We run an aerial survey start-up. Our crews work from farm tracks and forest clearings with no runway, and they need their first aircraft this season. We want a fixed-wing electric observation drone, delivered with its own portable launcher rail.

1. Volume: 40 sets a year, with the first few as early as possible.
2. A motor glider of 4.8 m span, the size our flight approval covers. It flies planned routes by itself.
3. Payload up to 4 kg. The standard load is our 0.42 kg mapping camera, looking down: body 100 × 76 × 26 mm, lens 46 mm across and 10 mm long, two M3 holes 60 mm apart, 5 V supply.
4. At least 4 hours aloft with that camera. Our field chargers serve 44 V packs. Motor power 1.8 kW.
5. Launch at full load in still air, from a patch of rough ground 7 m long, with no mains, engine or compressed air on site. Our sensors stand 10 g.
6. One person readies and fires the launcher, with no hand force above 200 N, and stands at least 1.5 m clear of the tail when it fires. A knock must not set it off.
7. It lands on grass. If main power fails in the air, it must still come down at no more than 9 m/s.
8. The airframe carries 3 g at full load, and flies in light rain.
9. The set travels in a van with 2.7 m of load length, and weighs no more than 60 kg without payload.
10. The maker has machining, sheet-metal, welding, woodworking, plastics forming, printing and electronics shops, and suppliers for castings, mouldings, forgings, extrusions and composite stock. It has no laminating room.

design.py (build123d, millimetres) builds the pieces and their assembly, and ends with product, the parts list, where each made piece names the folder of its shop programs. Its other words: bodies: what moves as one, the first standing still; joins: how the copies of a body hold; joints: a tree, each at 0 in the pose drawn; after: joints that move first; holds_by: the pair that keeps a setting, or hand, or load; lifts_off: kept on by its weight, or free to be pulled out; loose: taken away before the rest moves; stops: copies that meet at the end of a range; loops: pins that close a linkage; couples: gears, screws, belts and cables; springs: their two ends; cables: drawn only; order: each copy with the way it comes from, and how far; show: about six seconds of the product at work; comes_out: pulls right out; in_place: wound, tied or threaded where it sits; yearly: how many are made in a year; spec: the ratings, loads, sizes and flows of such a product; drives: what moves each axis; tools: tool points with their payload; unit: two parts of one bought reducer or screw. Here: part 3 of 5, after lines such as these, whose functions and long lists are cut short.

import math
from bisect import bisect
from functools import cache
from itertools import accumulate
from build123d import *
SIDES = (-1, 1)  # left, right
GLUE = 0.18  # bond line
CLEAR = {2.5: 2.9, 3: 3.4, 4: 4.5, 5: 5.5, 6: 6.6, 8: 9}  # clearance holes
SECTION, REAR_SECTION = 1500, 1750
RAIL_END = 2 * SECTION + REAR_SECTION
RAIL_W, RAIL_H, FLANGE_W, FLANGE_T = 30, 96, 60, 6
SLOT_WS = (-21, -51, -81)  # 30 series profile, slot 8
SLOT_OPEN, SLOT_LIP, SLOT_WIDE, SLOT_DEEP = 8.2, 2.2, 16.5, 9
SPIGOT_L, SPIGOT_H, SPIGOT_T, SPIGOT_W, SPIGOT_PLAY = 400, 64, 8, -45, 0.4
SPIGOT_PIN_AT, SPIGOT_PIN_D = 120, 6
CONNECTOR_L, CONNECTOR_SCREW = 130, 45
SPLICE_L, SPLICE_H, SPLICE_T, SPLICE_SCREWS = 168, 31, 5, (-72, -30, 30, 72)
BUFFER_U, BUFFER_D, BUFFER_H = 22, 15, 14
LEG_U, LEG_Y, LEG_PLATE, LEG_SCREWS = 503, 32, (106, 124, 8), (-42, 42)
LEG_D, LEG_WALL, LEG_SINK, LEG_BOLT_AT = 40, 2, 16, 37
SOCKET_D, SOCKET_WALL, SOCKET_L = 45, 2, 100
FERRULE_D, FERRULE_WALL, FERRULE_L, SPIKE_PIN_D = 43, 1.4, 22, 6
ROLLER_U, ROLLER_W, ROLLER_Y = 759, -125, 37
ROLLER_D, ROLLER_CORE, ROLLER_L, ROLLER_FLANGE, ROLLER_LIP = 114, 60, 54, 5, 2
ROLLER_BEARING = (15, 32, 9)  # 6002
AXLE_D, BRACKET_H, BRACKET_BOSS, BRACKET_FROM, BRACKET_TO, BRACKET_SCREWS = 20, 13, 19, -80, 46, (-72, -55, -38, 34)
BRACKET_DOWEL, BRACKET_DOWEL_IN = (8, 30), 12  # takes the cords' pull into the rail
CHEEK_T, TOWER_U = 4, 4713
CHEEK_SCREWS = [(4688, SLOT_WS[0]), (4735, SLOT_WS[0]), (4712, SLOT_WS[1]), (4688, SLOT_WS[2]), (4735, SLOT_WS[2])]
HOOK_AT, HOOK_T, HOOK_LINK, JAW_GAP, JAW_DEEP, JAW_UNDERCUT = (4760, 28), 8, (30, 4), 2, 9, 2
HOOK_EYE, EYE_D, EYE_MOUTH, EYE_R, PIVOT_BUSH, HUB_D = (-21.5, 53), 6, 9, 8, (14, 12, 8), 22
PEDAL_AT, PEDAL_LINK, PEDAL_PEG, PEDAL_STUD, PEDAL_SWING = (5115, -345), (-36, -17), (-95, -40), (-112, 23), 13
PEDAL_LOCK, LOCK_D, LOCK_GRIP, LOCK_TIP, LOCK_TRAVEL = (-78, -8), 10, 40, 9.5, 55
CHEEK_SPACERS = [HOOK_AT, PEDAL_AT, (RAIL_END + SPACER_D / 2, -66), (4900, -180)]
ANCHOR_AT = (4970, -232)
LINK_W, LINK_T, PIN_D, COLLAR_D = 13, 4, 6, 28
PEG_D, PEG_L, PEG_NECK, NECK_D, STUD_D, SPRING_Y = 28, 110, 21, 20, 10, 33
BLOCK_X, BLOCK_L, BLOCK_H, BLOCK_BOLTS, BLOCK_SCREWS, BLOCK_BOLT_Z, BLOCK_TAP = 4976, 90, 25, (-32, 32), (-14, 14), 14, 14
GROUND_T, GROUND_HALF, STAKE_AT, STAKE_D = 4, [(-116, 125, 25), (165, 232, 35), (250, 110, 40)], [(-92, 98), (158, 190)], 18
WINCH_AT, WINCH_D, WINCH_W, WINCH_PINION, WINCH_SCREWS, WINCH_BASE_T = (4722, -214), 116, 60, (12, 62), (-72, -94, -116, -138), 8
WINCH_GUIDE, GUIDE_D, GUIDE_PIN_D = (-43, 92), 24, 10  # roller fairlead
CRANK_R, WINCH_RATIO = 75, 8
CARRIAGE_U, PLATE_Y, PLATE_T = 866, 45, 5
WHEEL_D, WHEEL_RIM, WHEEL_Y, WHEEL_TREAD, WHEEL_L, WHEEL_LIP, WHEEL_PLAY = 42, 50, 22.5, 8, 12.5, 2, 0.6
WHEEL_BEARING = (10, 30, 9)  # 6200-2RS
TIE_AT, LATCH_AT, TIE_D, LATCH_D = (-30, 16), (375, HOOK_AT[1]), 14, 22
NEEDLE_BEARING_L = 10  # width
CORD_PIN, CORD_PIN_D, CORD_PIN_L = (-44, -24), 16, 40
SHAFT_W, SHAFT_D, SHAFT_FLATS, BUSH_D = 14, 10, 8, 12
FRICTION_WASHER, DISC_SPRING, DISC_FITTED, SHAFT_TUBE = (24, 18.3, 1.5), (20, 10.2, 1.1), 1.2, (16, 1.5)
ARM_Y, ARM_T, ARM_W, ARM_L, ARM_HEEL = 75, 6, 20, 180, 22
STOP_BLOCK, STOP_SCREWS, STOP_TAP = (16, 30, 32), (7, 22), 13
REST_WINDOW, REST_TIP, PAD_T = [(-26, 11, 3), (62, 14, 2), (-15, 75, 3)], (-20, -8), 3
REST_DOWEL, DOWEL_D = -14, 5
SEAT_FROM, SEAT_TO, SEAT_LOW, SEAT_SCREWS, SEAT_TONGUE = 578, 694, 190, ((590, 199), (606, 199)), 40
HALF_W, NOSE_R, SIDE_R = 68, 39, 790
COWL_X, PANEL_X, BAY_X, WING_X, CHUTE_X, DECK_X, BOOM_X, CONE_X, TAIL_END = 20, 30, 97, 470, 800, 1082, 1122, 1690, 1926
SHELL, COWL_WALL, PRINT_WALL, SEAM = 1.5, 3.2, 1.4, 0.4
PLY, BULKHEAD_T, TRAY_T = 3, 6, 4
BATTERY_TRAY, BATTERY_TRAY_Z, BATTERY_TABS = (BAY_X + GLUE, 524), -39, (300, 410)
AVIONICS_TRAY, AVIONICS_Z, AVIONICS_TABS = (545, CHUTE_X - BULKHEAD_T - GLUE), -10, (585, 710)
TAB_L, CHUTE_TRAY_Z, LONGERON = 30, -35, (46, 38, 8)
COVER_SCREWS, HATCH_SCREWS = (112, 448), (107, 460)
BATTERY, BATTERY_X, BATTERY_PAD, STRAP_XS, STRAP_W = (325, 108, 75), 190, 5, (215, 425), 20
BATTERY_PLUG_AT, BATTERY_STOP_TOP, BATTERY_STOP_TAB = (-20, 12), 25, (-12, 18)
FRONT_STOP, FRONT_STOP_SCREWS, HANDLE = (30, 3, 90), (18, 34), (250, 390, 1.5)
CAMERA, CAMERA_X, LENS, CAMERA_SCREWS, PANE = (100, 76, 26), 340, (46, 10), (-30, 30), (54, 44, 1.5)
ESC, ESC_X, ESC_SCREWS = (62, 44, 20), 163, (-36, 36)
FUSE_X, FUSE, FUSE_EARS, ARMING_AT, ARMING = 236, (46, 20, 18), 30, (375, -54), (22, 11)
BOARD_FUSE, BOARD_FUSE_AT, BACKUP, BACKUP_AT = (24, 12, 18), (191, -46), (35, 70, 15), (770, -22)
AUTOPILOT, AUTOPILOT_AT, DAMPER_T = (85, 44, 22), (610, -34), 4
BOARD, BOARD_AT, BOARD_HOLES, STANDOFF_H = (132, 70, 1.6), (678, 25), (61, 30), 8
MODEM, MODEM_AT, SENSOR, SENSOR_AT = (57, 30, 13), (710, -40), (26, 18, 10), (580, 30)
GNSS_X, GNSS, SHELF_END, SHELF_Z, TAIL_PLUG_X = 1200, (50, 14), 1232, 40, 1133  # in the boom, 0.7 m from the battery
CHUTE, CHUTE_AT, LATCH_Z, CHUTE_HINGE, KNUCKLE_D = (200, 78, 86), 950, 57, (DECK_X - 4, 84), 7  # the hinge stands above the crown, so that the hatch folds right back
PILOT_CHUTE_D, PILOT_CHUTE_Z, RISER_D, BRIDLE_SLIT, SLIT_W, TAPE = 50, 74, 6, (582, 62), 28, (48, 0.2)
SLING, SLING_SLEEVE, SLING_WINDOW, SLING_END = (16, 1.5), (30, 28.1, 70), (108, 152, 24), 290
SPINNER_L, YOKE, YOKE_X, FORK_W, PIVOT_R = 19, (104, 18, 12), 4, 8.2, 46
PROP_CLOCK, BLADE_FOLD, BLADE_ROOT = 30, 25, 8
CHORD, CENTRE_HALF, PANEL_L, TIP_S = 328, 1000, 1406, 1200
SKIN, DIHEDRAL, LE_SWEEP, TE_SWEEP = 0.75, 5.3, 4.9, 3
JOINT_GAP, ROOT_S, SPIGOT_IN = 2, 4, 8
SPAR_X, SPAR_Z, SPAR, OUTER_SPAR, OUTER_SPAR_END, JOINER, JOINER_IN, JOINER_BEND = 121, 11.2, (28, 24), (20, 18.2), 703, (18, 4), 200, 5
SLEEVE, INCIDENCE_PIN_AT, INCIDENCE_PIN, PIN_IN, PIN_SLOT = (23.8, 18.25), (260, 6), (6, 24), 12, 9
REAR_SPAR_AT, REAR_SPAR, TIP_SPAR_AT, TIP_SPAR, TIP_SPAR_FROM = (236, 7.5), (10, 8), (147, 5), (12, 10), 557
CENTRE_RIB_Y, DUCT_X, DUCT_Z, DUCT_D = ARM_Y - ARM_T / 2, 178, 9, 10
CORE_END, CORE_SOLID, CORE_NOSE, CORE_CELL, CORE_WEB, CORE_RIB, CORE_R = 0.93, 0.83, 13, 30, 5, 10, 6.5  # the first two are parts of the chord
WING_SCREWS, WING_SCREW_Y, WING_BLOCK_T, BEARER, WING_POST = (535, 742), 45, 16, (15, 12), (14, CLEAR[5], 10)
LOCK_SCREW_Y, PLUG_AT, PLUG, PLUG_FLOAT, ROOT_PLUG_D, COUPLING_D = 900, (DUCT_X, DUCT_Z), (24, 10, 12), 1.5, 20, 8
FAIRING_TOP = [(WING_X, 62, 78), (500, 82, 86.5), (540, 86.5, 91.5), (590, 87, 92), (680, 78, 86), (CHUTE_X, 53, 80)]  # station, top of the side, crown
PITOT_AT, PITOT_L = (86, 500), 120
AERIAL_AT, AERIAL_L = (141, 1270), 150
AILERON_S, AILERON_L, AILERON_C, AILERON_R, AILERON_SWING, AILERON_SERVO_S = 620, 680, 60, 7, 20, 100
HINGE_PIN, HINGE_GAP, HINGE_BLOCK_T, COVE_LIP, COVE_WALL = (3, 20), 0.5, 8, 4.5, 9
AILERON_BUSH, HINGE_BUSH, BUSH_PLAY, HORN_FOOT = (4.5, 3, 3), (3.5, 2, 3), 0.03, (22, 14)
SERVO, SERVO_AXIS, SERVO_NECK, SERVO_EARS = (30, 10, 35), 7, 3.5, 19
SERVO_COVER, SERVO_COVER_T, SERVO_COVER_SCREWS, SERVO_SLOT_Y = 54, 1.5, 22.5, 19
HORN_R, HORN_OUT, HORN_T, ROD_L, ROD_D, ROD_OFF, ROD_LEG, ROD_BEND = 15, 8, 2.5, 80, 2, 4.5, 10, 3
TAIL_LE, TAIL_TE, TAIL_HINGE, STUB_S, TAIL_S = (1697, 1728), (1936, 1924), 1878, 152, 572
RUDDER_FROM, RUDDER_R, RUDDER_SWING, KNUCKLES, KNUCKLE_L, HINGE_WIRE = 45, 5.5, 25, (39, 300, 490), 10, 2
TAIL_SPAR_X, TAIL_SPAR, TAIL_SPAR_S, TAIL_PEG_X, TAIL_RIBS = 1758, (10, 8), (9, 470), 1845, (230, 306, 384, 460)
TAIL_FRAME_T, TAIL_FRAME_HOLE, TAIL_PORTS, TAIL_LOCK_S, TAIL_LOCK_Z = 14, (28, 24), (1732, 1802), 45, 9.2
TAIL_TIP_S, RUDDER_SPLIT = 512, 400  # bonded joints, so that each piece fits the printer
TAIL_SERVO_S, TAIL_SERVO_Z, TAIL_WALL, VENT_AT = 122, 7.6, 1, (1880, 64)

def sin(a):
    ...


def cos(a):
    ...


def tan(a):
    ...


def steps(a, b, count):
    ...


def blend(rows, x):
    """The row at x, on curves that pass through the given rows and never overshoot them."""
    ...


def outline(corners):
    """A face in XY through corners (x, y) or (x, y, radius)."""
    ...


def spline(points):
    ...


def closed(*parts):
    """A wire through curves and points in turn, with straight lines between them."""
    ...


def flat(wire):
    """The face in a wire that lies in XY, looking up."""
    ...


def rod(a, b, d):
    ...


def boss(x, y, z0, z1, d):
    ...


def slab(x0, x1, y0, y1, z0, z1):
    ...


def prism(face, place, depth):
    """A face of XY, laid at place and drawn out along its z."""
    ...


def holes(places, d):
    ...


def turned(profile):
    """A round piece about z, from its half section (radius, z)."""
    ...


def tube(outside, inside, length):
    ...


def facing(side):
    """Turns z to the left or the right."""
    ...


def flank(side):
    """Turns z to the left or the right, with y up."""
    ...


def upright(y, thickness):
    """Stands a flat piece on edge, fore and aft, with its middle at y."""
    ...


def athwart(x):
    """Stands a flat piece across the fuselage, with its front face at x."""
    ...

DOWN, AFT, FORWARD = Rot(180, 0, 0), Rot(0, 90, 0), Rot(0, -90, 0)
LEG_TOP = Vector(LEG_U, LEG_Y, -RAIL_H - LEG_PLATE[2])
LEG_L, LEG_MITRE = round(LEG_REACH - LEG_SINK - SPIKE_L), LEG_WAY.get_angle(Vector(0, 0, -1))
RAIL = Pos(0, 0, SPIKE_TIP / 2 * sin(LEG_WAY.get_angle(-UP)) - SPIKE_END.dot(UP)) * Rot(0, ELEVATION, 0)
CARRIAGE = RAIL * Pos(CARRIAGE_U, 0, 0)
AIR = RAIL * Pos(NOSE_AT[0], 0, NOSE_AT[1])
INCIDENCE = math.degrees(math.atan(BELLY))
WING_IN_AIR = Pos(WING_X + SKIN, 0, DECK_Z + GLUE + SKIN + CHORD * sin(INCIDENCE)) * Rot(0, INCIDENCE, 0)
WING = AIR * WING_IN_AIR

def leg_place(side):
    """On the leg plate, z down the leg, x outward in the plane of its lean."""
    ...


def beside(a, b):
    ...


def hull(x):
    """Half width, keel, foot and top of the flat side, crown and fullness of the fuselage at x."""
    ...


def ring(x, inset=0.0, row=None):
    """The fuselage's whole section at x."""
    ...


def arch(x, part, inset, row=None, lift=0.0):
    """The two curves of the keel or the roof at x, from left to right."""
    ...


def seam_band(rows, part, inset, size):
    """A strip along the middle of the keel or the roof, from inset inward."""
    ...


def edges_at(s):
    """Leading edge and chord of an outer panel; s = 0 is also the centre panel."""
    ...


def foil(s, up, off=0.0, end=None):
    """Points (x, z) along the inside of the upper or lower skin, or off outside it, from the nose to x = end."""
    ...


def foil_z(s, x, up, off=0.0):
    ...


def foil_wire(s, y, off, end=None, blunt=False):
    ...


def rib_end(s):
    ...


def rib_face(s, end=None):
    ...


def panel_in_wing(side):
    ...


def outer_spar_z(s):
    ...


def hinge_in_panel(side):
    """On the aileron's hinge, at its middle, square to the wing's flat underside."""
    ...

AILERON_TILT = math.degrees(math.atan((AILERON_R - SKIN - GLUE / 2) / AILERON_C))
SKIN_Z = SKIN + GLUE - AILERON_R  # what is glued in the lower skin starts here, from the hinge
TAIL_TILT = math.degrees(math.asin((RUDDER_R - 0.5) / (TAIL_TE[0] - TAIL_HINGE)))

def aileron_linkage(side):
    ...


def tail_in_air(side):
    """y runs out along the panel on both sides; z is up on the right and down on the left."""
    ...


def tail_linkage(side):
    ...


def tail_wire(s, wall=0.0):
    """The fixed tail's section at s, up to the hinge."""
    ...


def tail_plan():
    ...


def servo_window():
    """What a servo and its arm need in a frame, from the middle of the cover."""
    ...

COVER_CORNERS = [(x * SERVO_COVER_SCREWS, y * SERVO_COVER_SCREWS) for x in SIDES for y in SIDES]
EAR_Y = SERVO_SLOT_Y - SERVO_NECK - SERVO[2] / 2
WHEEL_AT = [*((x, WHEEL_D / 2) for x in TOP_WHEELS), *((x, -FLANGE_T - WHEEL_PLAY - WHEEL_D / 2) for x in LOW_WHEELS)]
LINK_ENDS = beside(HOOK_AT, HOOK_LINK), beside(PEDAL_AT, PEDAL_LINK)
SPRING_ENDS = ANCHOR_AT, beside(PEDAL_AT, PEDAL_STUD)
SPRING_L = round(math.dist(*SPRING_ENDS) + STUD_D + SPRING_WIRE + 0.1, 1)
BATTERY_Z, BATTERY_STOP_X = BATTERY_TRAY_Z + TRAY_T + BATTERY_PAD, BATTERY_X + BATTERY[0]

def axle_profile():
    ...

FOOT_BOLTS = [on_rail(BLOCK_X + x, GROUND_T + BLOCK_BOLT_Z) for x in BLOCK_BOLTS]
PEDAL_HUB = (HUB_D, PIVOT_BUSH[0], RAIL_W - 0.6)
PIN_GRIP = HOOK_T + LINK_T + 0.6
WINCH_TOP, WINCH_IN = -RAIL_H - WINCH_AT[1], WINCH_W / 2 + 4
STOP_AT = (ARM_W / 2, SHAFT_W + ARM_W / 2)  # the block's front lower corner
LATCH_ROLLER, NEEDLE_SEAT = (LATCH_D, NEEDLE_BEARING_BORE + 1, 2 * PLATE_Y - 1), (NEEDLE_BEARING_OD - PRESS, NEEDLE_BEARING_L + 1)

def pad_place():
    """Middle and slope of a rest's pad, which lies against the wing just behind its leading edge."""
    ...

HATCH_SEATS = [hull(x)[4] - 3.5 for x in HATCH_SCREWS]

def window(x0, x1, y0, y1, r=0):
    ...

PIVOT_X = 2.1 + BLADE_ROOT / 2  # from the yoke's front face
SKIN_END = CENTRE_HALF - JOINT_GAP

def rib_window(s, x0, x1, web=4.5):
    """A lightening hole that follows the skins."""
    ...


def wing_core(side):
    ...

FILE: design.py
def middle_core(x0, x1):
    """Fills the wing between its blocks, before or behind the sling's sleeve."""
    a, (front, back, width) = WING_SCREW_Y - WING_BLOCK_T / 2 - GLUE, SLING_WINDOW
    grooves = [(PITOT_AT[0], DUCT_Z, DUCT_D), (DUCT_X, DUCT_Z, DUCT_D), (*REAR_SPAR_AT, REAR_SPAR[0])]
    with BuildPart() as core:
        add(prism(rib_face(0, CORE_END * CHORD), upright(0, 2 * a), 2 * a))
        add(slab(x0, x1, -50, 50, -50, 50), mode=Mode.INTERSECT)
        add([slab(x - d / 2 - 0.1, x + d / 2 + 0.1, -50, 50, z - d / 2 - 0.1, 50) for x, z, d in grooves], mode=Mode.SUBTRACT)
        add([boss(x, 0, -50, 50, ROOT_PLUG_D + 2) for x in (PITOT_AT[0], DUCT_X)], mode=Mode.SUBTRACT)  # round the hose coupling and the root socket
        add(slab(front - 5, back + 4, -width / 2, width / 2, -50, 50), mode=Mode.SUBTRACT)  # round the sling
    return core.part


def make_front_middle_core():
    return middle_core(-20, SPAR_X - SLING_SLEEVE[0] / 2 - 0.5)


def make_rear_middle_core():
    return middle_core(SPAR_X + SLING_SLEEVE[0] / 2 + 0.5, CHORD)


def make_left_core():
    return wing_core(-1)


def make_right_core():
    return wing_core(1)


def root_rib(side):
    to_wing = panel_in_wing(side).inverse()
    with BuildPart() as rib:
        add(Solid.make_loft([to_wing * foil_wire(0, side * (SKIN_END + 0.3), SKIN + GLUE / 2), foil_wire(ROOT_S, side * ROOT_S, SKIN + GLUE / 2)], True))
        add(Solid.make_loft([foil_wire(s, side * s, -GLUE / 2, rib_end(s)) for s in (ROOT_S - 0.5, ROOT_S + SPIGOT_IN)], True))
        add(rod(*((SPAR_X, side * s, outer_spar_z(s)) for s in (-9, 30)), OUTER_SPAR[0] + 0.3), mode=Mode.SUBTRACT)
        add([prism(rib_window(20, x0, x1, 4), upright(0, 60), 60) for x0, x1 in ((24, 102), (137, 159), (197, 224))], mode=Mode.SUBTRACT)
        x, z = PLUG_AT
        a, b = (size / 2 + PLUG_FLOAT for size in PLUG[:2])  # the plug hangs on its lead, and is pushed in by hand before the panel goes home
        add(to_wing * slab(x - a, x + a, side * 980, side * 1030, z - b, z + b), mode=Mode.SUBTRACT)
        x, z = INCIDENCE_PIN_AT
        add(to_wing * rod((x, side * 980, z), (x, side * 1030, z), INCIDENCE_PIN[0] + 0.2), mode=Mode.SUBTRACT)
    return rib.part


def make_left_root_rib():
    return root_rib(-1)


def make_right_root_rib():
    return root_rib(1)


def wing_tip(side):
    spans = [TIP_S, 1230, 1258, 1284, 1307, 1326, 1343, 1358, 1372, 1385, 1396, PANEL_L]
    with BuildPart() as tip:
        add(Solid.make_loft([foil_wire(s, side * s, SKIN + GLUE / 2) for s in spans]))
        add(Solid.make_loft([foil_wire(s, side * s, -GLUE / 2, rib_end(s)) for s in (TIP_S - SPIGOT_IN, TIP_S + 0.5)], True))
        room = Solid.make_loft([foil_wire(s, side * s, -0.3, sum(edges_at(s)) - 10, True) for s in (TIP_S + 3, *spans[1:7])])
        (x, z), (ax, span) = TIP_SPAR_AT, AERIAL_AT
        add(room - rod((x, side * TIP_S, z), (x, side * (TIP_S + 20), z), TIP_SPAR[0] + 2.4) - boss(ax, side * span, -20, 30, 10), mode=Mode.SUBTRACT)
        add(rod((x, side * (TIP_S - 20), z), (x, side * (TIP_S + 22), z), TIP_SPAR[0] + 0.3), mode=Mode.SUBTRACT)
        add(boss(ax, side * span, -20, 30, 6.4), mode=Mode.SUBTRACT)
        add(rod((ax, side * span, 4), (ax + 12, side * span, 4), 4.5), mode=Mode.SUBTRACT)
        add(prism(rib_window(TIP_S + 5, 162, 205, 2.5), upright(side * (TIP_S - 3), 14), 14), mode=Mode.SUBTRACT)
    return tip.part


def make_left_wing_tip():
    return wing_tip(-1)


def make_right_wing_tip():
    return wing_tip(1)


def fairing_row(x, inset):
    top, crown = blend(FAIRING_TOP, x)
    return HALF_W, 0, 0, top - inset, crown, 2.6


FAIRING_SEATS = [foil_z(0, x - WING_X, 1, SKIN) + wing_z + 3 for x in WING_SCREWS for wing_z in [(WING_IN_AIR * Pos(x - WING_X, 0, 0)).position.Z]]


def make_wing_fairing():
    def body(x0, x1, inset, low):
        return Solid.make_loft([closed(*map(spline, arch(x, "roof", inset, fairing_row(x, inset))), (x, HALF_W - inset, low), (x, inset - HALF_W, low)) for x in steps(x0, x1, 14)])
    wing = WING_IN_AIR * Solid.make_loft([closed(spline([(x, y, z) for x, z in foil(0, 1, SKIN + GLUE * 1.5)]), (CHORD + 9, y, 0), (CHORD + 9, y, -40), (-9, y, -40), (-9, y, 0)) for y in (-99, 99)], True)
    lug_x, lug_z = HATCH_SCREWS[1], HATCH_SEATS[1] - 4.5
    with BuildPart() as fairing:
        add(body(WING_X + 1, CHUTE_X - 3, 0, 40))
        add(body(WING_X + 3, CHUTE_X - 5, PRINT_WALL, 38) - [boss(x, side * WING_SCREW_Y, 0, 99, 14) for x in WING_SCREWS for side in SIDES], mode=Mode.SUBTRACT)
        add(slab(lug_x - 7, WING_X + 2, -8, 8, lug_z - 6, lug_z))
        add(wing, mode=Mode.SUBTRACT)
        add(boss(lug_x, 0, 0, 99, 5), mode=Mode.SUBTRACT)
        add(slab(BRIDLE_SLIT[0], CHUTE_X, -SLIT_W / 2, SLIT_W / 2, BRIDLE_SLIT[1], 99), mode=Mode.SUBTRACT)  # the sling rises through this slit
        for x, seat in zip(WING_SCREWS, FAIRING_SEATS):
            add([boss(x, side * WING_SCREW_Y, z, 120, d) for side in SIDES for z, d in ((seat, 10.5), (0, CLEAR[5]))], mode=Mode.SUBTRACT)
    return fairing.part


def make_slit_tape():
    """Keeps the rain out of the fairing; the sling peels it off, and it is renewed when the parachute is packed."""
    with BuildPart() as tape:
        add(seam_band([(x, fairing_row(x, 0)) for x in steps(BRIDLE_SLIT[0] - 12, CHUTE_X - 3, 10)], "roof", -GLUE / 2 - TAPE[1], TAPE))
    return tape.part


def make_sling_sleeve():
    return tube(*SLING_SLEEVE)


EYE_Z = foil_z(0, SLING_END, 1, SKIN + 4 * GLUE + SLING[1] + RISER_D / 2)


def make_sling():
    """Webbing with a sewn eye at each end. One is bonded round the sleeve on the main spar, near the centre of gravity; the parachute's riser is hitched to the other."""
    width, thick = SLING
    eyes = ((SPAR_X, SPAR_Z), SLING_SLEEVE[0] / 2 + 0.05), ((SLING_END, EYE_Z), RISER_D / 2 + 0.2)
    under = [(SPAR_X, SPAR_Z + eyes[0][1] + 0.1), *((x, foil_z(0, x, 1, SKIN + 0.5)) for x in steps(SLING_WINDOW[1], SLING_END - 20, 4)), (SLING_END, EYE_Z - eyes[1][1] - thick + 0.1)]
    with BuildPart() as sling:
        with BuildSketch(Plane.XZ):
            add(flat(closed(Edge.make_spline([Vector(p) for p in under]), Edge.make_spline([Vector(x, z + thick - 0.2) for x, z in under[::-1]]))))
            for at, r in eyes:
                with Locations(at):
                    Circle(r + thick)
                    Circle(r, mode=Mode.SUBTRACT)
        extrude(amount=width / 2, both=True)
    return sling.part


JOINER_R = 100
JOINER_RUN = JOINER_IN - JOINER_R * tan(JOINER_BEND / 2)


def make_wing_joiner():
    with BuildPart() as joiner:
        with BuildLine(Plane.XZ):
            inboard = Line((0, 0), (JOINER_RUN, 0))
            bend = JernArc((JOINER_RUN, 0), (1, 0), JOINER_R, JOINER_BEND)
            PolarLine(bend @ 1, JOINER_RUN, JOINER_BEND)
        with BuildSketch(Plane.YZ):
            Circle(JOINER[0] / 2)
            Circle(JOINER[0] / 2 - JOINER[1], mode=Mode.SUBTRACT)
        sweep()
        add(boss(LOCK_SCREW_Y - CENTRE_HALF + JOINER_IN, 0, -JOINER[0], 0, 4), mode=Mode.SUBTRACT)
    return joiner.part


def locked_tube(size, length, places):
    """A carbon tube with holes for the joiners' lock screws."""
    with BuildPart() as piece:
        add(tube(*size, length))
        add([rod((0, 0, z), (0, size[0], z), CLEAR[4]) for z in places], mode=Mode.SUBTRACT)
    return piece.part


SLEEVE_L = JOINER_IN - 5


def make_centre_spar():
    return locked_tube(SPAR, 2 * SKIN_END, [SKIN_END + side * LOCK_SCREW_Y for side in SIDES])


def make_joiner_sleeve():
    return locked_tube(SLEEVE, SLEEVE_L, [LOCK_SCREW_Y - CENTRE_HALF + JOINER_IN])


def make_rear_spar():
    return tube(*REAR_SPAR, 2 * SKIN_END)


def make_outer_spar():
    return tube(*OUTER_SPAR, OUTER_SPAR_END - ROOT_S - 1)


def make_tip_spar():
    return tube(*TIP_SPAR, TIP_S + 20 - TIP_SPAR_FROM)


def make_aileron_tube():
    return tube(*TIP_SPAR, AILERON_L - 12 - 2 * GLUE)


def aileron_curves(inset):
    """Nose arc and trailing corner of half an aileron."""
    r, end = AILERON_R - GLUE / 2 - inset, math.hypot(AILERON_C, AILERON_R - SKIN)
    return [(r * cos(a), r * sin(a)) for a in (180, 135, 90 - AILERON_TILT)], (end, SKIN - inset)


def make_aileron_skin():
    (outer, corner), (inner, edge) = aileron_curves(0), aileron_curves(SKIN)
    with BuildPart() as skin:
        with BuildSketch(Plane.XZ):
            add(flat(closed(Edge.make_three_point_arc(*outer), corner, edge, Edge.make_three_point_arc(*inner[::-1]))))
        extrude(amount=AILERON_L / 2 - 2, both=True)
    return skin.part


def aileron_face(inset, cut):
    nose, (x, z) = aileron_curves(inset)
    x, z = x - cut, z + cut * tan(AILERON_TILT)
    return flat(closed(Edge.make_three_point_arc(nose[2], nose[0], (nose[2][0], -nose[2][1])), (x, -z), (x, z)))


def make_aileron_end():
    with BuildPart() as end:
        with BuildSketch():
            add(aileron_face(-GLUE / 2, 0))
        extrude(amount=1.8)
        with BuildSketch():
            add(aileron_face(SKIN + GLUE / 2, 12))
        extrude(amount=6)
        add(boss(0, 0, 0, 18, TIP_SPAR[1] - 0.3))
        add([boss(0, 0, 0, 18, HINGE_PIN[0] + 0.5), boss(0, 0, 0, AILERON_BUSH[2], AILERON_BUSH[0] + 0.1)], mode=Mode.SUBTRACT)
    return end.part


def make_aileron_rib():
    """Takes the horn's load to the tube."""
    with BuildPart() as rib:
        with BuildSketch():
            add(aileron_face(SKIN + GLUE / 2, 12))
            window(-AILERON_R, 3.5, -AILERON_R, AILERON_R)
            Circle(TIP_SPAR[0] / 2 + 0.1, mode=Mode.SUBTRACT)
        extrude(amount=HORN_FOOT[1])
    return rib.part


def make_bush(size):
    outside, bore, length = size
    return tube(outside, bore + BUSH_PLAY, length)


def make_hinge_block():
    with BuildPart() as block:
        with BuildSketch():
            add(outline([(-COVE_WALL, SKIN_Z), (46, SKIN_Z), (46, -3.6), (-COVE_WALL, 7.2)]))
            holes([(0, 0)], HINGE_PIN[0] + 0.1)
        extrude(amount=HINGE_BLOCK_T)
    return block.part


def make_aileron_spar():
    def top(y):
        p = (hinge_in_panel(1) * Pos(-COVE_WALL, y, 0)).position
        return y, (hinge_in_panel(1).inverse() * Pos(p.X, p.Y, foil_z(p.Y, p.X, 1, -0.2))).position.Z
    a = AILERON_L / 2 + HINGE_GAP + HINGE_BLOCK_T
    with BuildPart() as spar:
        with BuildSketch():
            add(flat(closed((-a, SKIN_Z), (a, SKIN_Z), Edge.make_three_point_arc(top(a), top(0), top(-a)))))
        extrude(amount=PLY)
    return spar.part


def make_servo_frame():
    with BuildPart() as frame:
        with BuildSketch():
            RectangleRounded(SERVO_COVER + 11, SERVO_COVER + 11, 6)
            add(servo_window(), mode=Mode.SUBTRACT)
            holes(COVER_CORNERS, 1.7)
        extrude(amount=5)
    return frame.part


def make_servo_cover():
    with BuildPart() as cover:
        with BuildSketch():
            RectangleRounded(SERVO_COVER, SERVO_COVER, 4)
            holes(COVER_CORNERS, 2.4)
            holes([(side * SERVO_EARS, EAR_Y) for side in SIDES], CLEAR[2.5])
            with Locations((0, SERVO_SLOT_Y)):
                SlotOverall(34, HORN_T + 1.5, mode=Mode.SUBTRACT)
        extrude(amount=SERVO_COVER_T)
    return cover.part


def make_horn():
    with BuildPart() as horn:
        with BuildSketch(Plane.XZ):
            add(outline([(4, -0.6), (-4.5, -HORN_OUT - 0.5, 2), (0, -HORN_OUT - 4.5, 2), (22, -0.6)]))
            with Locations((0, -HORN_OUT)):
                Circle(4)
            holes([(0, -HORN_OUT)], HINGE_BUSH[0] + 0.1)
        extrude(amount=HORN_T / 2, both=True)
        with BuildSketch(Plane.XY.offset(-GLUE / 2)):
            with Locations((15, 0)):
                RectangleRounded(*HORN_FOOT, 3)
        extrude(amount=-1)
    return horn.part


def make_pushrod():
    with BuildPart() as pushrod:
        with BuildLine(Plane.XZ):
            FilletPolyline((0, ROD_LEG - ROD_OFF), (0, -ROD_OFF), (ROD_L, -ROD_OFF), (ROD_L, ROD_LEG - ROD_OFF), radius=ROD_BEND)
        with BuildSketch(Plane.XY.offset(ROD_LEG - ROD_OFF)):
            Circle(ROD_D / 2)
        sweep()
    return pushrod.part


def make_servo_case():
    a, t, h = SERVO[0] / 2, SERVO[1] / 2, SERVO[2]
    z = -SERVO_NECK - h / 2
    with BuildPart() as case:
        add([slab(SERVO_AXIS - a, SERVO_AXIS + a, -t, t, -SERVO_NECK - h, -SERVO_NECK), slab(SERVO_AXIS - SERVO_EARS - 3, SERVO_AXIS + SERVO_EARS + 3, -t, t, z - 3.5, z + 3.5)])
        add([rod((SERVO_AXIS + k * SERVO_EARS, -t, z), (SERVO_AXIS + k * SERVO_EARS, t, z), 2.5) for k in SIDES], mode=Mode.SUBTRACT)
        add([boss(0, 0, -SERVO_NECK - 8, 0, 5.1), boss(0, 0, -SERVO_NECK - 8, -SERVO_NECK - 5, 8.1)], mode=Mode.SUBTRACT)
    return case.part


def make_servo_arm():
    with BuildPart() as arm:
        with BuildSketch():
            Circle(4)
            add(outline([(-3.9, 0), (3.9, 0), (2.8, HORN_R + 3, 2.5), (-2.8, HORN_R + 3, 2.5)]))
            holes([(0, HORN_R)], ROD_D + BUSH_PLAY)
        extrude(amount=HORN_T / 2, both=True)
        add([boss(0, 0, -SERVO_NECK - 7, 0, 5), boss(0, 0, -SERVO_NECK - 7.95, -SERVO_NECK - 5.05, 8)])
    return arm.part


# ---------------------------------------------------------------- tail
def knuckle(s):
    """A hinge lug of the fixed tail."""
    return rod((TAIL_HINGE, s - KNUCKLE_L / 2, 0), (TAIL_HINGE, s + KNUCKLE_L / 2, 0), 6) + slab(TAIL_HINGE - COVE_WALL + 1, TAIL_HINGE, s - KNUCKLE_L / 2, s + KNUCKLE_L / 2, -2, 2)


def cove():
    return rod((TAIL_HINGE, RUDDER_FROM - 1, 0), (TAIL_HINGE, 600, 0), 2 * RUDDER_R + 1.4)


def spanwise(x, s0, s1, d):
    return rod((x, s0, 0), (x, s1, 0), d)


BUSH_SS = (KNUCKLES[0] + KNUCKLE_L / 2 - HINGE_BUSH[2], RUDDER_FROM, KNUCKLES[1] - KNUCKLE_L / 2 - HINGE_GAP - HINGE_BUSH[2], KNUCKLES[2] + KNUCKLE_L / 2 + HINGE_GAP)  # in the cone's lug, then in the ruddervator


def bush_seat(s):
    return spanwise(TAIL_HINGE, s - 0.05, s + HINGE_BUSH[2] + 0.05, HINGE_BUSH[0] + 0.1)


def make_tail_cone():
    def rows(inset):
        start = TAIL_END - 14
        out = [(x, hull(x)) for x in steps(CONE_X + 4 * inset, start, 14)]
        half, keel, foot, top, crown, full = hull(start)
        mid = (keel + crown) / 2
        out += [(start + (14 - inset) * sin(a), (half * k, *(mid + (z - mid) * k for z in (keel, foot, top, crown)), full)) for a in (35, 60, 82) for k in [0.4 + 0.6 * cos(a)]]
        return [ring(x, inset, row) for x, row in out]
    body, (front, back), (hole_z, hole_d) = Solid.make_loft(rows(0)), (TAIL_SPAR_X + k * TAIL_FRAME_T / 2 for k in SIDES), TAIL_FRAME_HOLE
    with BuildPart() as cone:
        add(body)
        add(Solid.make_loft([ring(x, SHELL + GLUE + 0.1) for x in (CONE_X - 12, CONE_X + 0.5)], True))
        for side in SIDES:
            add(tail_in_air(side) * (Solid.make_loft([tail_wire(s) for s in (14, STUB_S - GLUE)], True) - cove() + knuckle(KNUCKLES[0])))
        frame = slab(front, back, -200, 200, 0, 200)  # solid across the cone and out through both stubs: it holds the spars and carries their moment from one to the other
        add([Solid.make_loft(rows(PRINT_WALL)) - frame, rod((front - 1, 0, hole_z), (back + 1, 0, hole_z), hole_d)], mode=Mode.SUBTRACT)
        add(Solid.make_loft([ring(x, SHELL + GLUE + 2 * PRINT_WALL) for x in (CONE_X - 13, CONE_X + 8)], True), mode=Mode.SUBTRACT)
        for side in SIDES:
            tail, cover, a = tail_in_air(side), tail_linkage(side)["cover"], SERVO_COVER / 2
            room = tail * Solid.make_loft([tail_wire(s, PRINT_WALL) for s in (18, STUB_S - 5)], True)
            add(room - frame - body - cover * slab(-a - 2, a + 2, -a - 2, a + 2, -9, 5), mode=Mode.SUBTRACT)  # the cone's wall runs on as the stub's root rib
            add([tail * spanwise(x, 14, 40, 8) for x in TAIL_PORTS], mode=Mode.SUBTRACT)  # for the lead, and the powder's way out
            add([cover * slab(-a - 0.3, a + 0.3, -a - 0.3, a + 0.3, -9, 0), prism(servo_window(), cover * Pos(0, 0, -1), SERVO[1] + 1.5), *(cover * boss(x, y, -1, 5.5, 1.7) for x, y in COVER_CORNERS)], mode=Mode.SUBTRACT)
            add([tail * spanwise(TAIL_SPAR_X, TAIL_SPAR_S[0] - 1, 200, TAIL_SPAR[0] + 0.3), tail * spanwise(TAIL_PEG_X, STUB_S - 9, 200, 6.3),
                 tail * spanwise(TAIL_HINGE, WIRE_FROM - 2, 200, HINGE_WIRE + 0.4), tail * bush_seat(BUSH_SS[0])], mode=Mode.SUBTRACT)
            add([tail * boss(TAIL_SPAR_X, TAIL_LOCK_S, side * z, side * 20, d) for z, d in ((-8, 3.2), (0, 4), (TAIL_LOCK_Z, 6.5))], mode=Mode.SUBTRACT)  # the lock screw goes right through the spar
            with BuildSketch(Plane.XZ.offset(-side * 12)):  # the cooling air leaves here
                with Locations(VENT_AT):
                    SlotOverall(36, 9, rotation=-6)
            extrude(amount=-side * 16, mode=Mode.SUBTRACT)
    return cone.part


def tail_body(s0, s1, wall=0.0):
    return Solid.make_loft([tail_wire(s, wall) for s in steps(s0, s1, 8)])


def make_tail_panel():
    with BuildPart() as panel:
        add([tail_body(STUB_S + GLUE, TAIL_TIP_S), tail_body(TAIL_TIP_S - 1, TAIL_TIP_S + 7, TAIL_WALL + GLUE)])
        add(cove(), mode=Mode.SUBTRACT)
        add([knuckle(s) for s in KNUCKLES[1:]])
        add(spanwise(TAIL_PEG_X, STUB_S - 5, STUB_S + 2, 6))
        add(tail_body(STUB_S + 3, TAIL_TIP_S - 2, TAIL_WALL) - [slab(1650, 1950, s - 1, s + 1, -20, 20) for s in TAIL_RIBS] - slab(TAIL_SPAR_X - 0.5, TAIL_SPAR_X + 0.5, 0, TAIL_RIBS[-1], -20, 20), mode=Mode.SUBTRACT)
        add(tail_body(TAIL_TIP_S - 3, TAIL_TIP_S + 8, 2 * TAIL_WALL + 2 * GLUE), mode=Mode.SUBTRACT)
        add(spanwise(TAIL_SPAR_X, 0, TAIL_SPAR_S[1] + 1, TAIL_SPAR[0] + 0.3), mode=Mode.SUBTRACT)
        add([spanwise(x, STUB_S - 1, TAIL_RIBS[-1] + 2, 8) for x in (TAIL_SPAR_X - 16, TAIL_SPAR_X + 30, TAIL_SPAR_X + 60)], mode=Mode.SUBTRACT)  # the powder's way out
        add(spanwise(TAIL_HINGE, 0, 600, HINGE_WIRE + 0.1), mode=Mode.SUBTRACT)
    return panel.part

def make_tail_tip():
    with BuildPart() as tip:
        add(tail_body(TAIL_TIP_S + GLUE, TAIL_S))
        add(tail_plan(), mode=Mode.INTERSECT)
        add([cove(), tail_body(TAIL_TIP_S - 1, 542, TAIL_WALL)], mode=Mode.SUBTRACT)
    return tip.part


def rudder_body(s0, s1, wall=0.0):
    """A length of the ruddervator's section, or of the room under its wall."""
    r, end = RUDDER_R - wall, 1918 - wall if wall else TAIL_TE[0]
    nose = [(TAIL_HINGE + r * sin(TAIL_TILT), r * cos(TAIL_TILT)), (TAIL_HINGE - r, 0), (TAIL_HINGE + r * sin(TAIL_TILT), -r * cos(TAIL_TILT))]
    edge = 0.5 - wall + (TAIL_TE[0] - end) * tan(TAIL_TILT)
    return prism(flat(closed(Edge.make_three_point_arc(*nose), (end, -edge), (end, edge))), upright((s0 + s1) / 2, s1 - s0), s1 - s0)


def ruddervator(bodies, room):
    gaps = [(s - KNUCKLE_L / 2 - HINGE_GAP, s + KNUCKLE_L / 2 + HINGE_GAP) for s in KNUCKLES]
    with BuildPart() as surface:
        add(bodies)
        add(tail_plan(), mode=Mode.INTERSECT)
        add(rudder_body(*room, TAIL_WALL) - [slab(1860, TAIL_HINGE + 6, a - 4, b + 4, -9, 9) for a, b in gaps], mode=Mode.SUBTRACT)
        add([slab(1860, TAIL_HINGE + 3.8, a, b, -9, 9) for a, b in gaps], mode=Mode.SUBTRACT)
        add([spanwise(TAIL_HINGE, 0, 600, HINGE_WIRE + 0.4), *map(bush_seat, BUSH_SS[1:])], mode=Mode.SUBTRACT)
    return surface.part


def make_inner_ruddervator():
    return ruddervator([rudder_body(RUDDER_FROM, RUDDER_SPLIT), rudder_body(RUDDER_SPLIT - 1, RUDDER_SPLIT + 8, TAIL_WALL + GLUE)], (RUDDER_FROM - 1, RUDDER_SPLIT - 2))


def make_outer_ruddervator():
    return ruddervator([rudder_body(RUDDER_SPLIT + GLUE, TAIL_S)], (RUDDER_SPLIT, 510))


WIRE_FROM, WIRE_L = KNUCKLES[0] - 4, KNUCKLES[-1] - KNUCKLES[0] + 62  # the wire draws out of the cone's lug with the panel and its ruddervator


def make_tail_spar():
    with BuildPart() as spar:
        add(tube(*TAIL_SPAR, TAIL_SPAR_S[1] - TAIL_SPAR_S[0]))
        add(rod(*((0, k * TAIL_SPAR[0], TAIL_LOCK_S - TAIL_SPAR_S[0]) for k in SIDES), CLEAR[3]), mode=Mode.SUBTRACT)
    return spar.part


def make_hinge_wire():
    return tube(HINGE_WIRE, 0, WIRE_L)


# ---------------------------------------------------------------- bought units
def case(size, r=3, taps=(), d=3, depth=6, top=False):
    """A unit's housing on z = 0, with its tapped holes."""
    with BuildPart() as unit:
        with BuildSketch():
            RectangleRounded(*size[:2], r)
        extrude(amount=size[2])
        for x in taps:
            add(boss(x, 0, size[2] - depth if top else 0, size[2] if top else depth, d), mode=Mode.SUBTRACT)
    return unit.part


def make_battery():
    with BuildPart() as pack:
        Box(*BATTERY, align=(Align.MIN, Align.CENTER, Align.MIN))
        fillet(pack.edges().filter_by(Axis.X).group_by(Axis.Z)[-1], 10)
        y, z = beside(BATTERY_PLUG_AT, (0, -BATTERY_Z))
        add(slab(0, 12, y - 9.5, y + 9.5, z - 4, z + 4), mode=Mode.SUBTRACT)  # XT90 socket
        add(slab(HANDLE[0] - BATTERY_X, HANDLE[1] - BATTERY_X, -STRAP_W / 2, STRAP_W / 2, BATTERY[2], BATTERY[2] + HANDLE[2]))
    return pack.part


def make_strap():
    low, high = -BATTERY_PAD - TRAY_T, BATTERY[2]
    with BuildPart() as strap:
        with BuildSketch(Plane.YZ):
            for grow, mode in ((1, Mode.ADD), (0, Mode.SUBTRACT)):
                y = BATTERY[1] / 2 + grow
                add(outline([(-y, low - grow, grow), (y, low - grow, grow), (y, high + grow, 10 + grow), (-y, high + grow, 10 + grow)]), mode=mode)
        extrude(amount=STRAP_W / 2, both=True)
    return strap.part


def make_motor_controller():
    with BuildPart() as controller:
        add([case(ESC), case((2 * ESC_SCREWS[1] + 8, 14, 6), 3, ESC_SCREWS)])
        add([slab(-26, 26, y - 1, y + 1, ESC[2] - 5, ESC[2]) for y in steps(-15, 15, 6)], mode=Mode.SUBTRACT)  # cooling fins
    return controller.part


def make_fuse_holder():
    with BuildPart() as holder:
        add([case(FUSE), case((2 * FUSE_EARS + 10, 12, 4))])
        add([boss(side * FUSE_EARS, 0, 0, 4, CLEAR[3]) for side in SIDES], mode=Mode.SUBTRACT)
    return holder.part


def make_board_fuse():
    return case(BOARD_FUSE, 2)


def make_backup():
    return case(BACKUP)


def make_autopilot():
    return case(AUTOPILOT, 5)


def make_modem():
    return case(MODEM)


def make_airspeed_sensor():
    return case(SENSOR, 2)


def make_receiver():
    return tube(GNSS[0], 0, GNSS[1])


def make_keeper():
    return tube(5, ROD_D - 0.02, 3)


def make_camera():
    with BuildPart() as camera:
        add([case(CAMERA, 6, CAMERA_SCREWS), boss(0, 0, CAMERA[2], CAMERA[2] + LENS[1], LENS[0])])
    return camera.part


def make_arming_socket():
    with BuildPart() as socket:
        add([slab(-ARMING[0] / 2, ARMING[0] / 2, -ARMING[1] / 2, ARMING[1] / 2, -18, 0), case((ARMING[0] + 8, ARMING[1] + 6, 2), 2)])
        add(slab(-9.5, 9.5, -4, 4, -10, 2), mode=Mode.SUBTRACT)
    return socket.part


def make_arming_plug():
    with BuildPart() as plug:
        add([slab(-9.52, 9.52, -4.02, 4.02, -10, 2), case((ARMING[0], ARMING[1], 9), 2).moved(Pos(0, 0, 2))])
    return plug.part


def make_wing_socket():
    with BuildPart() as socket:
        Box(*PLUG, align=(Align.CENTER, Align.CENTER, Align.MAX))
        add(slab(-10, 10, -3, 3, -6, 0), mode=Mode.SUBTRACT)
    return socket.part


def make_wing_plug():
    with BuildPart() as plug:
        Box(*PLUG, align=(Align.CENTER, Align.CENTER, Align.MIN))
        add(slab(-10.02, 10.02, -3.02, 3.02, -5.5, 0))
    return plug.part


def make_root_socket():
    r = ROOT_PLUG_D / 2 - 0.2
    return turned([(7, -2), (r + 4, -2), (r + 4, 0), (r, 0), (r, 9, 1), (0, 9), (0, 6), (7, 6)])


def make_root_plug():
    return turned([(0, -18), (9, -18, 2), (9, -2), (7.02, -2), (7.02, 5.5, 0.5), (0, 5.5)])


def make_hose_coupling():
    r = COUPLING_D / 2 - 0.2
    return turned([(1, -10), (r, -10, 1), (r, -2), (r + 4, -2), (r + 4, 0), (r, 0), (r, 6, 1), (1, 6)])


def make_aerial():
    a = AERIAL_L / 2
    return turned([(0, -a), (0.6, -a), (0.6, -7), (3.1, -6), (3.1, 6), (0.6, 7), (0.6, a), (0, a)])


def make_pitot():
    with BuildPart() as pitot:
        add([boss(0, 0, -30, 6, 6), boss(0, 0, -2, 0, 14), rod((6, 0, -28), (-PITOT_L, 0, -28), 5)])
        add(rod((-10, 0, -28), (-PITOT_L, 0, -28), 2), mode=Mode.SUBTRACT)
    return pitot.part


def make_parachute():
    with BuildPart() as pack:
        Box(*CHUTE, align=(Align.CENTER, Align.CENTER, Align.MIN))
        fillet(pack.edges().filter_by(Axis.X), 12)
        add(boss(0, 0, CHUTE[2], PILOT_CHUTE_Z - CHUTE_TRAY_Z - TRAY_T, PILOT_CHUTE_D))  # the pilot chute, its spring pressed down
    return pack.part


def make_tee_nut():
    return turned([(2, -3.8), (2.75, -3.8), (2.75, 0), (6, 0), (6, 1), (2, 1)])


def make_standoff():
    with BuildPart() as standoff:
        with BuildSketch():
            RegularPolygon(2.75, 6, major_radius=False)
            Circle(1.5, mode=Mode.SUBTRACT)
        extrude(amount=STANDOFF_H)
    return standoff.part


def make_bearing(size, outer):
    bore, outside, width = size
    mid = bore + (outside - bore) * 0.32
    if not outer:
        return tube(mid, bore, width)
    a, b, c = mid / 2 + 0.05, outside / 2 - (outside - bore) * 0.14, outside / 2
    return turned([(a, 0.3), (b, 0.3), (b, 0), (c, 0), (c, width), (b, width), (b, width - 0.3), (a, width - 0.3)])


# head or nut across, and high, by thread
CAP = {3: (5.5, 3), 4: (7, 4), 5: (8.5, 5), 6: (10, 6), 8: (13, 8)}
BUTTON = {2.5: (4.7, 1.4), 3: (5.7, 1.65), 4: (7.6, 2.2), 5: (9.5, 2.75), 6: (10.5, 3.3), 8: (14, 4.4)}
LOCK_NUT = {3: (5.5, 4), 6: (10, 7), 8: (13, 9.2)}
WASHER = {4: (4.3, 12, 1.6), 8: (8.4, 24, 2)}


@cache
def make_standard(name):
    """A screw, nut, washer, pin, clip or insert by its designation."""
    kind, size = name.split()
    d, length = (*map(float, size.lstrip("M").split("x")), 0)[:2]
    r = d / 2
    shank = [(0, -length), (0.8 * r, -length), (r, 0.2 * r - length)]
    if kind == "ISO10511":
        with BuildPart() as nut:
            with BuildSketch():
                RegularPolygon(LOCK_NUT[d][0] / 2, 6, major_radius=False)
            extrude(amount=0.72 * LOCK_NUT[d][1])
            add(boss(0, 0, 0, LOCK_NUT[d][1], 0.9 * LOCK_NUT[d][0]))
            add(boss(0, 0, 0, 20, d), mode=Mode.SUBTRACT)
        return nut.part
    if kind in ("ISO7093", "DIN7349", "DIN6799"):
        bore, outside, thick = (d, 11, 0.7) if kind == "DIN6799" else WASHER[d]
        return tube(outside, bore, thick)
    if kind == "ISO2338":
        return tube(d, 0, length)
    if kind == "INSERT":
        return turned([(r, -length), (r + 0.5, -length), (r + 0.5, 0), (r, 0)])
    across, high = {"ISO4762": CAP, "ISO7380": BUTTON, "TAPPING": {2.2: (4.2, 1.8)}}.get(kind, {d: (0, 0)})[d]
    head = {"ISO4762": [(r, 0), (across / 2, 0), (across / 2, high)], "ISO10642": [(r, -0.62 * d), (1.12 * d, 0)], "ISO4026": [(r, 0)]}.get(kind, [(r, 0), (across / 2, 0), (across / 2, 0.2 * high), (0.7 * r + 0.1, high)])
    with BuildPart() as screw:
        add(turned([*shank, *head, (0, high)]))
        with BuildSketch(Plane.XY.offset(high)):
            RegularPolygon(0.28 * d, 6)
        extrude(amount=-0.35 * d, mode=Mode.SUBTRACT)
    return screw.part


# ---------------------------------------------------------------- where everything sits
def spot(frame, x=0.0, y=0.0, z=0.0):
    return list((frame * Pos(x, y, z)).position)


def way(frame, x, y, z):
    return list((frame * Pos(x, y, z)).position - frame.position)


def across(frame, points, y, sides=SIDES):
    """Places at (x, w) on the left and the right, y out from the middle, with z outward."""
    return [frame * Pos(x, side * y, w) * flank(side) for side in sides for x, w in points]


def moved(places, *shifts):
    return [place * shift for place in places for shift in shifts]


def lift(*heights):
    return [Pos(0, 0, z) for z in heights]


JOINTS_U, FACE, CHEEK_OUT, PLATE_OUT = (SECTION, 2 * SECTION), RAIL_W / 2, RAIL_W / 2 + CHEEK_T, PLATE_Y + PLATE_T
CONNECTORS = across(RAIL, [(u, w) for u in JOINTS_U for w in SLOT_WS[::2]], FACE)
SPLICES = across(RAIL, [(SECTION, SLOT_WS[1])], FACE)
SPLICE_NUTS = moved(SPLICES, *(Pos(x, 0, 0) for x in SPLICE_SCREWS))
BUFFERS = across(RAIL, [(BUFFER_U, SLOT_WS[0])], FACE)
LEG_NUTS, BRACKET_NUTS, WINCH_NUTS = ([RAIL * Pos(u + x, 0, -RAIL_H) * DOWN for x in xs] for u, xs in ((LEG_U, LEG_SCREWS), (ROLLER_U, BRACKET_SCREWS), (WINCH_AT[0], WINCH_SCREWS)))
CHEEK_NUTS = across(RAIL, CHEEK_SCREWS, FACE)
LEGS = [leg_place(side) for side in SIDES]
AXLE = RAIL * Pos(ROLLER_U, 0, ROLLER_W)
ROLLERS = across(AXLE, [(0, 0)], ROLLER_Y)
ROLLER_BEARINGS = moved(ROLLERS, *lift(ROLLER_LIP, ROLLER_L - ROLLER_BEARING[2]))
THROUGH_BOLTS = [*CHEEK_SPACERS, *FOOT_BOLTS]
HOOK, PEDAL = (RAIL * Pos(u, 0, w) for u, w in (HOOK_AT, PEDAL_AT))
LINK_AT, LINK_WAY = (Vector(LINK_ENDS[0]) + Vector(LINK_ENDS[1])) / 2, Vector(LINK_ENDS[1]) - Vector(LINK_ENDS[0])
CLEVIS_PINS = across(RAIL, LINK_ENDS, -HOOK_T / 2, [1])
SPRING_WAY = (Vector(SPRING_ENDS[1]) - Vector(SPRING_ENDS[0])).normalized()
SPRING = RAIL * Pos(ANCHOR_AT[0], -SPRING_Y, ANCHOR_AT[1]) * Rot(0, math.degrees(math.atan2(SPRING_WAY.X, SPRING_WAY.Y)), 0) * Pos(0, 0, (math.dist(*SPRING_ENDS) - SPRING_L) / 2)
SAFETY_PIN = across(PEDAL, [PEDAL_LOCK], CHEEK_OUT, [1])[0]
WINCH = RAIL * Pos(WINCH_AT[0], 0, WINCH_AT[1])
CRANK = WINCH * Pos(WINCH_PINION[0], 0, WINCH_PINION[1]) * facing(-1)
WHEELS = across(CARRIAGE, WHEEL_AT, WHEEL_Y)
CRADLE = CARRIAGE * Pos(0, 0, SHAFT_W)
REST = CRADLE * Pos(0, 0, ARM_L)
STOP_BLOCKS = across(CARRIAGE, [beside(STOP_AT, (STOP_BLOCK[0] / 2, 0))], PLATE_OUT)

PROP = AIR * Rot(PROP_CLOCK, 0, 0)
HUB = PROP * athwart(YOKE_X)
PIVOTS = [HUB * Rot(0, 0, 90 - 90 * side) * Pos(PIVOT_R, 0, PIVOT_X) for side in SIDES]
TRAY, DECK = AIR * Pos(0, 0, BATTERY_TRAY_Z), AIR * Pos(0, 0, AVIONICS_Z + TRAY_T)
LATCH = AIR * Pos(CHUTE_X + SERVO[1] / 2, 0, LATCH_Z)
LID_HINGE = AIR * Pos(CHUTE_HINGE[0], 0, CHUTE_HINGE[1])
ARMING_PLACE = across(AIR, [ARMING_AT], HALF_W, [1])
PANELS = [WING * panel_in_wing(side) for side in SIDES]
HINGES = [panel * hinge_in_panel(side) for panel, side in zip(PANELS, SIDES)]
AILERONS = moved(HINGES, Rot(0, AILERON_TILT, 0))
TAILS = [AIR * tail_in_air(side) for side in SIDES]
TAIL_LOCKS = [tail * Pos(TAIL_SPAR_X, TAIL_LOCK_S, 0) * Rot(90 - 90 * side, 0, 0) * Pos(0, 0, TAIL_LOCK_Z) for tail, side in zip(TAILS, SIDES)]
SURFACES = ["left aileron", "right aileron", "left ruddervator", "right ruddervator"]
LINKAGES = [{name: frame * place for name, place in parts(side).items()} for frames, parts in ((PANELS, aileron_linkage), ((AIR, AIR), tail_linkage)) for frame, side in zip(frames, SIDES)]
COVERS = [parts["cover"] * Pos(0, 0, -SERVO_COVER_T) for parts in LINKAGES]
WING_PLUGS = across(WING, [PLUG_AT], SKIN_END)
ROOT_PLUG, COUPLING, PITOT = (WING * Pos(x, y, foil_z(0, x, -1, SKIN + GLUE)) * Rot(0, -INCIDENCE, 0) for x, y in ((DUCT_X, 0), (PITOT_AT[0], 0), PITOT_AT))
TAIL_PLUG = AIR * Pos(TAIL_PLUG_X, 0, SHELF_Z - (GLUE + PLUG[1]) / 2) * FORWARD * Rot(0, 0, 90)
AILERON_ENDS = moved(AILERONS, *(Pos(0, k * AILERON_L / 2, 0) * facing(-k) for k in SIDES))


def spanned(frames, x, s, z):
    """On the left and the right frame, s out along the span, with z outward."""
    return [frame * Pos(x, side * s, z) * facing(side) for frame, side in zip(frames, SIDES)]


PLACES = {
    "Rail section": [RAIL * Pos(u, 0, 0) for u in (0, SECTION)],
    "Rear rail": [RAIL * Pos(2 * SECTION, 0, 0)],
    "Spigot": [RAIL * Pos(u, 0, SPIGOT_W) * upright(0, SPIGOT_T) for u in JOINTS_U],
    "Spigot pin": across(RAIL, [(u - SPIGOT_PIN_AT, SLOT_WS[1]) for u in JOINTS_U], -6, [1]),
    "Slot connector": CONNECTORS,
    "Connector screw": moved(CONNECTORS, *(Pos(k * CONNECTOR_SCREW, 0, 8 - SLOT_DEEP) for k in SIDES)),
    "Slot nut": [*SPLICE_NUTS, *BUFFERS, *LEG_NUTS, *BRACKET_NUTS, *WINCH_NUTS, *CHEEK_NUTS],
    "Splice plate": SPLICES,
    "Splice screw": moved(SPLICE_NUTS, *lift(SPLICE_T)),
    "Buffer": BUFFERS,
    "Leg plate": [RAIL * Pos(LEG_U, 0, LEG_TOP.Z)],
    "Leg plate screw": moved(LEG_NUTS, *lift(LEG_PLATE[2])),
    "Leg socket": LEGS,
    "Leg": moved(LEGS, *lift(LEG_SINK)),
    "Leg bolt": moved(LEGS, Pos(SOCKET_D / 2, 0, LEG_BOLT_AT) * AFT),
    "Leg nut": moved(LEGS, Pos(-SOCKET_D / 2, 0, LEG_BOLT_AT) * FORWARD),
    "Ferrule": moved(LEGS, *lift(LEG_SINK + LEG_L - FERRULE_L)),
    "Spike": moved(LEGS, *lift(LEG_SINK + LEG_L)),
    "Spike pin": moved(LEGS, Pos(-45 / 2, 0, LEG_SINK + LEG_L - FERRULE_L / 2) * AFT),
    "Roller bracket": [AXLE * upright(0, RAIL_W)],
    "Bracket screw": moved(BRACKET_NUTS, *lift(BRACKET_H)),
    "Bracket dowel": [RAIL * Pos(ROLLER_U, 0, -RAIL_H - BRACKET_DOWEL_IN)],
    "Roller axle": [AXLE * facing(1)],
    "Axle set screw": [AXLE * DOWN * Pos(0, 0, axle_profile()[0][0] + 8)],
    "Cord roller": ROLLERS,
    "Roller bearing inner": ROLLER_BEARINGS,
    "Roller bearing outer": ROLLER_BEARINGS,
    "Roller spacer": moved(ROLLERS, *lift(ROLLER_LIP + ROLLER_BEARING[2])),
    "Roller washer": moved(ROLLERS, *lift(ROLLER_L)),
    "Roller screw": moved(ROLLERS, *lift(ROLLER_L + WASHER[8][2])),
    "Cheek": [RAIL * Pos(RAIL_END, 0, 0) * upright(side * (FACE + CHEEK_T / 2), CHEEK_T) for side in SIDES],
    "Cheek screw": moved(CHEEK_NUTS, *lift(CHEEK_T)),
    "Cheek spacer": across(RAIL, CHEEK_SPACERS, -FACE, [1]),
    "Cheek bolt": across(RAIL, THROUGH_BOLTS, CHEEK_OUT, [-1]),
    "Cheek nut": across(RAIL, THROUGH_BOLTS, CHEEK_OUT, [1]),
    "Collar": across(RAIL, [HOOK_AT], HOOK_T / 2 + 0.15),
    "Pedal hub": across(RAIL, [PEDAL_AT], -PEDAL_HUB[2] / 2, [1]),
    "Pivot bush": [*across(RAIL, [HOOK_AT], -HOOK_T / 2, [1]), *across(RAIL, [PEDAL_AT], PEDAL_HUB[2] / 2 - PIVOT_BUSH[2])],
    "Hook": [HOOK * upright(0, HOOK_T)],
    "Pedal lever": [PEDAL * upright(0, HOOK_T)],
    "Release link": [RAIL * upright((HOOK_T + LINK_T) / 2 + 0.3, LINK_T) * Pos(LINK_AT) * Rot(0, 0, math.degrees(math.atan2(LINK_WAY.Y, LINK_WAY.X)))],
    "Clevis pin": CLEVIS_PINS,
    "Clevis clip": moved(CLEVIS_PINS, *lift(PIN_GRIP + 0.025)),
    "Pedal peg": across(PEDAL, [PEDAL_PEG], HOOK_T / 2, [-1]),
    "Pedal stud": across(PEDAL, [PEDAL_STUD], HOOK_T / 2, [-1]),
    "Peg screw": across(PEDAL, [PEDAL_PEG], HOOK_T / 2, [1]),
    "Stud screw": across(PEDAL, [PEDAL_STUD], HOOK_T / 2, [1]),
    "Anchor stud": across(RAIL, [ANCHOR_AT], CHEEK_OUT, [-1]),
    "Anchor screw": across(RAIL, [ANCHOR_AT], -FACE, [1]),
    "Pedal spring": [SPRING],
    "Safety pin": [SAFETY_PIN],
    "Foot block": [Pos(BLOCK_X, 0, GROUND_T)],
    "Ground plate": [Pos(BLOCK_X, 0, 0)],
    "Ground screw": [Pos(BLOCK_X + x, 0, 0) * DOWN for x in BLOCK_SCREWS],
    "Winch frame": [WINCH],
    "Winch drum": [WINCH * facing(-1)],
    "Winch roller": across(WINCH, [WINCH_GUIDE], 0.3 - WINCH_IN, [1]),
    "Winch crank": [CRANK],
    "Winch grip": [CRANK * Pos(0, -CRANK_R, WINCH_IN + 13)],
    "Winch screw": moved(WINCH_NUTS, *lift(WINCH_BASE_T)),

    "Side plate": [CARRIAGE * upright(side * (PLATE_Y + PLATE_T / 2), PLATE_T) for side in SIDES],
    "Wheel": WHEELS,
    "Wheel bearing inner": moved(WHEELS, *lift(WHEEL_LIP)),
    "Wheel bearing outer": moved(WHEELS, *lift(WHEEL_LIP)),
    "Wheel spacer": moved(WHEELS, *lift(WHEEL_LIP + WHEEL_BEARING[2])),
    "Wheel screw": moved(WHEELS, Pos(0, 0, WHEEL_LIP) * DOWN),
    "Wheel nut": across(CARRIAGE, WHEEL_AT, PLATE_OUT),
    "Tie bar": across(CARRIAGE, [TIE_AT], 0, [1]),
    "Latch axle": across(CARRIAGE, [LATCH_AT], 0, [1]),
    "Tie screw": across(CARRIAGE, [TIE_AT, LATCH_AT], PLATE_OUT),
    "Latch roller": across(CARRIAGE, [LATCH_AT], -LATCH_ROLLER[2] / 2, [1]),
    **{name: across(CARRIAGE, [LATCH_AT], LATCH_ROLLER[2] / 2 - NEEDLE_BEARING_L - 0.5) for name in ("Needle cup", "Needle cage")},
    "Cord pin": across(CARRIAGE, [CORD_PIN], PLATE_OUT),
    "Cord pin screw": moved(across(CARRIAGE, [CORD_PIN], PLATE_Y), DOWN),
    "Cradle bush": across(CRADLE, [(0, 0)], PLATE_OUT),
    "Cradle shaft": [CRADLE * facing(1)],
    "Shaft tube": across(CRADLE, [(0, 0)], -PLATE_Y, [1]),
    "Friction washer": across(CRADLE, [(0, 0)], PLATE_OUT),
    "Arm sleeve": across(CRADLE, [(0, 0)], PLATE_OUT + FRICTION_WASHER[2]),
    "Cradle arm": [CRADLE * upright(side * (ARM_Y + ARM_T / 2), ARM_T) for side in SIDES],
    "Disc spring": across(CRADLE, [(0, 0)], ARM_Y + ARM_T),
    "Arm washer": across(CRADLE, [(0, 0)], ARM_Y + ARM_T + DISC_FITTED),
    "Arm screw": across(CRADLE, [(0, 0)], ARM_Y + ARM_T + DISC_FITTED + WASHER[4][2]),
    "Wing rest": [REST * upright(side * (ARM_Y - ARM_T / 2), ARM_T) for side in SIDES],
    "Rest screw": across(REST, [(0, 0)], ARM_Y + ARM_T),
    "Rest dowel": across(REST, [(0, REST_DOWEL)], ARM_Y - ARM_T),
    "Rest pad": [REST * Pos(x, side * (ARM_Y - ARM_T / 2), z) * Rot(0, -slope, 0) * Pos(0, 0, -PAD_T) for (x, z), slope in [pad_place()] for side in SIDES],
    "Stop block": STOP_BLOCKS,
    "Stop screw": moved(STOP_BLOCKS, *(Pos(0, w, -PLATE_T) * DOWN for w in STOP_SCREWS)),
    "Belly seat": [CARRIAGE * Pos(SEAT_FROM, 0, SEAT_LOW)],
    "Seat insert": across(CARRIAGE, SEAT_SCREWS, PLATE_Y),
    "Seat screw": across(CARRIAGE, SEAT_SCREWS, PLATE_OUT),

    **{name: [AIR] for name in ("Nose cowl", "Left side panel", "Right side panel", "Front hatch", "Belly cover", "Left centre shell", "Right centre shell", "Left boom shell", "Right boom shell",
                                "Keel strip", "Lower boom strip", "Upper boom strip", "Parachute hatch", "Rear deck", "Wing fairing", "Slit tape", "Tail cone")},
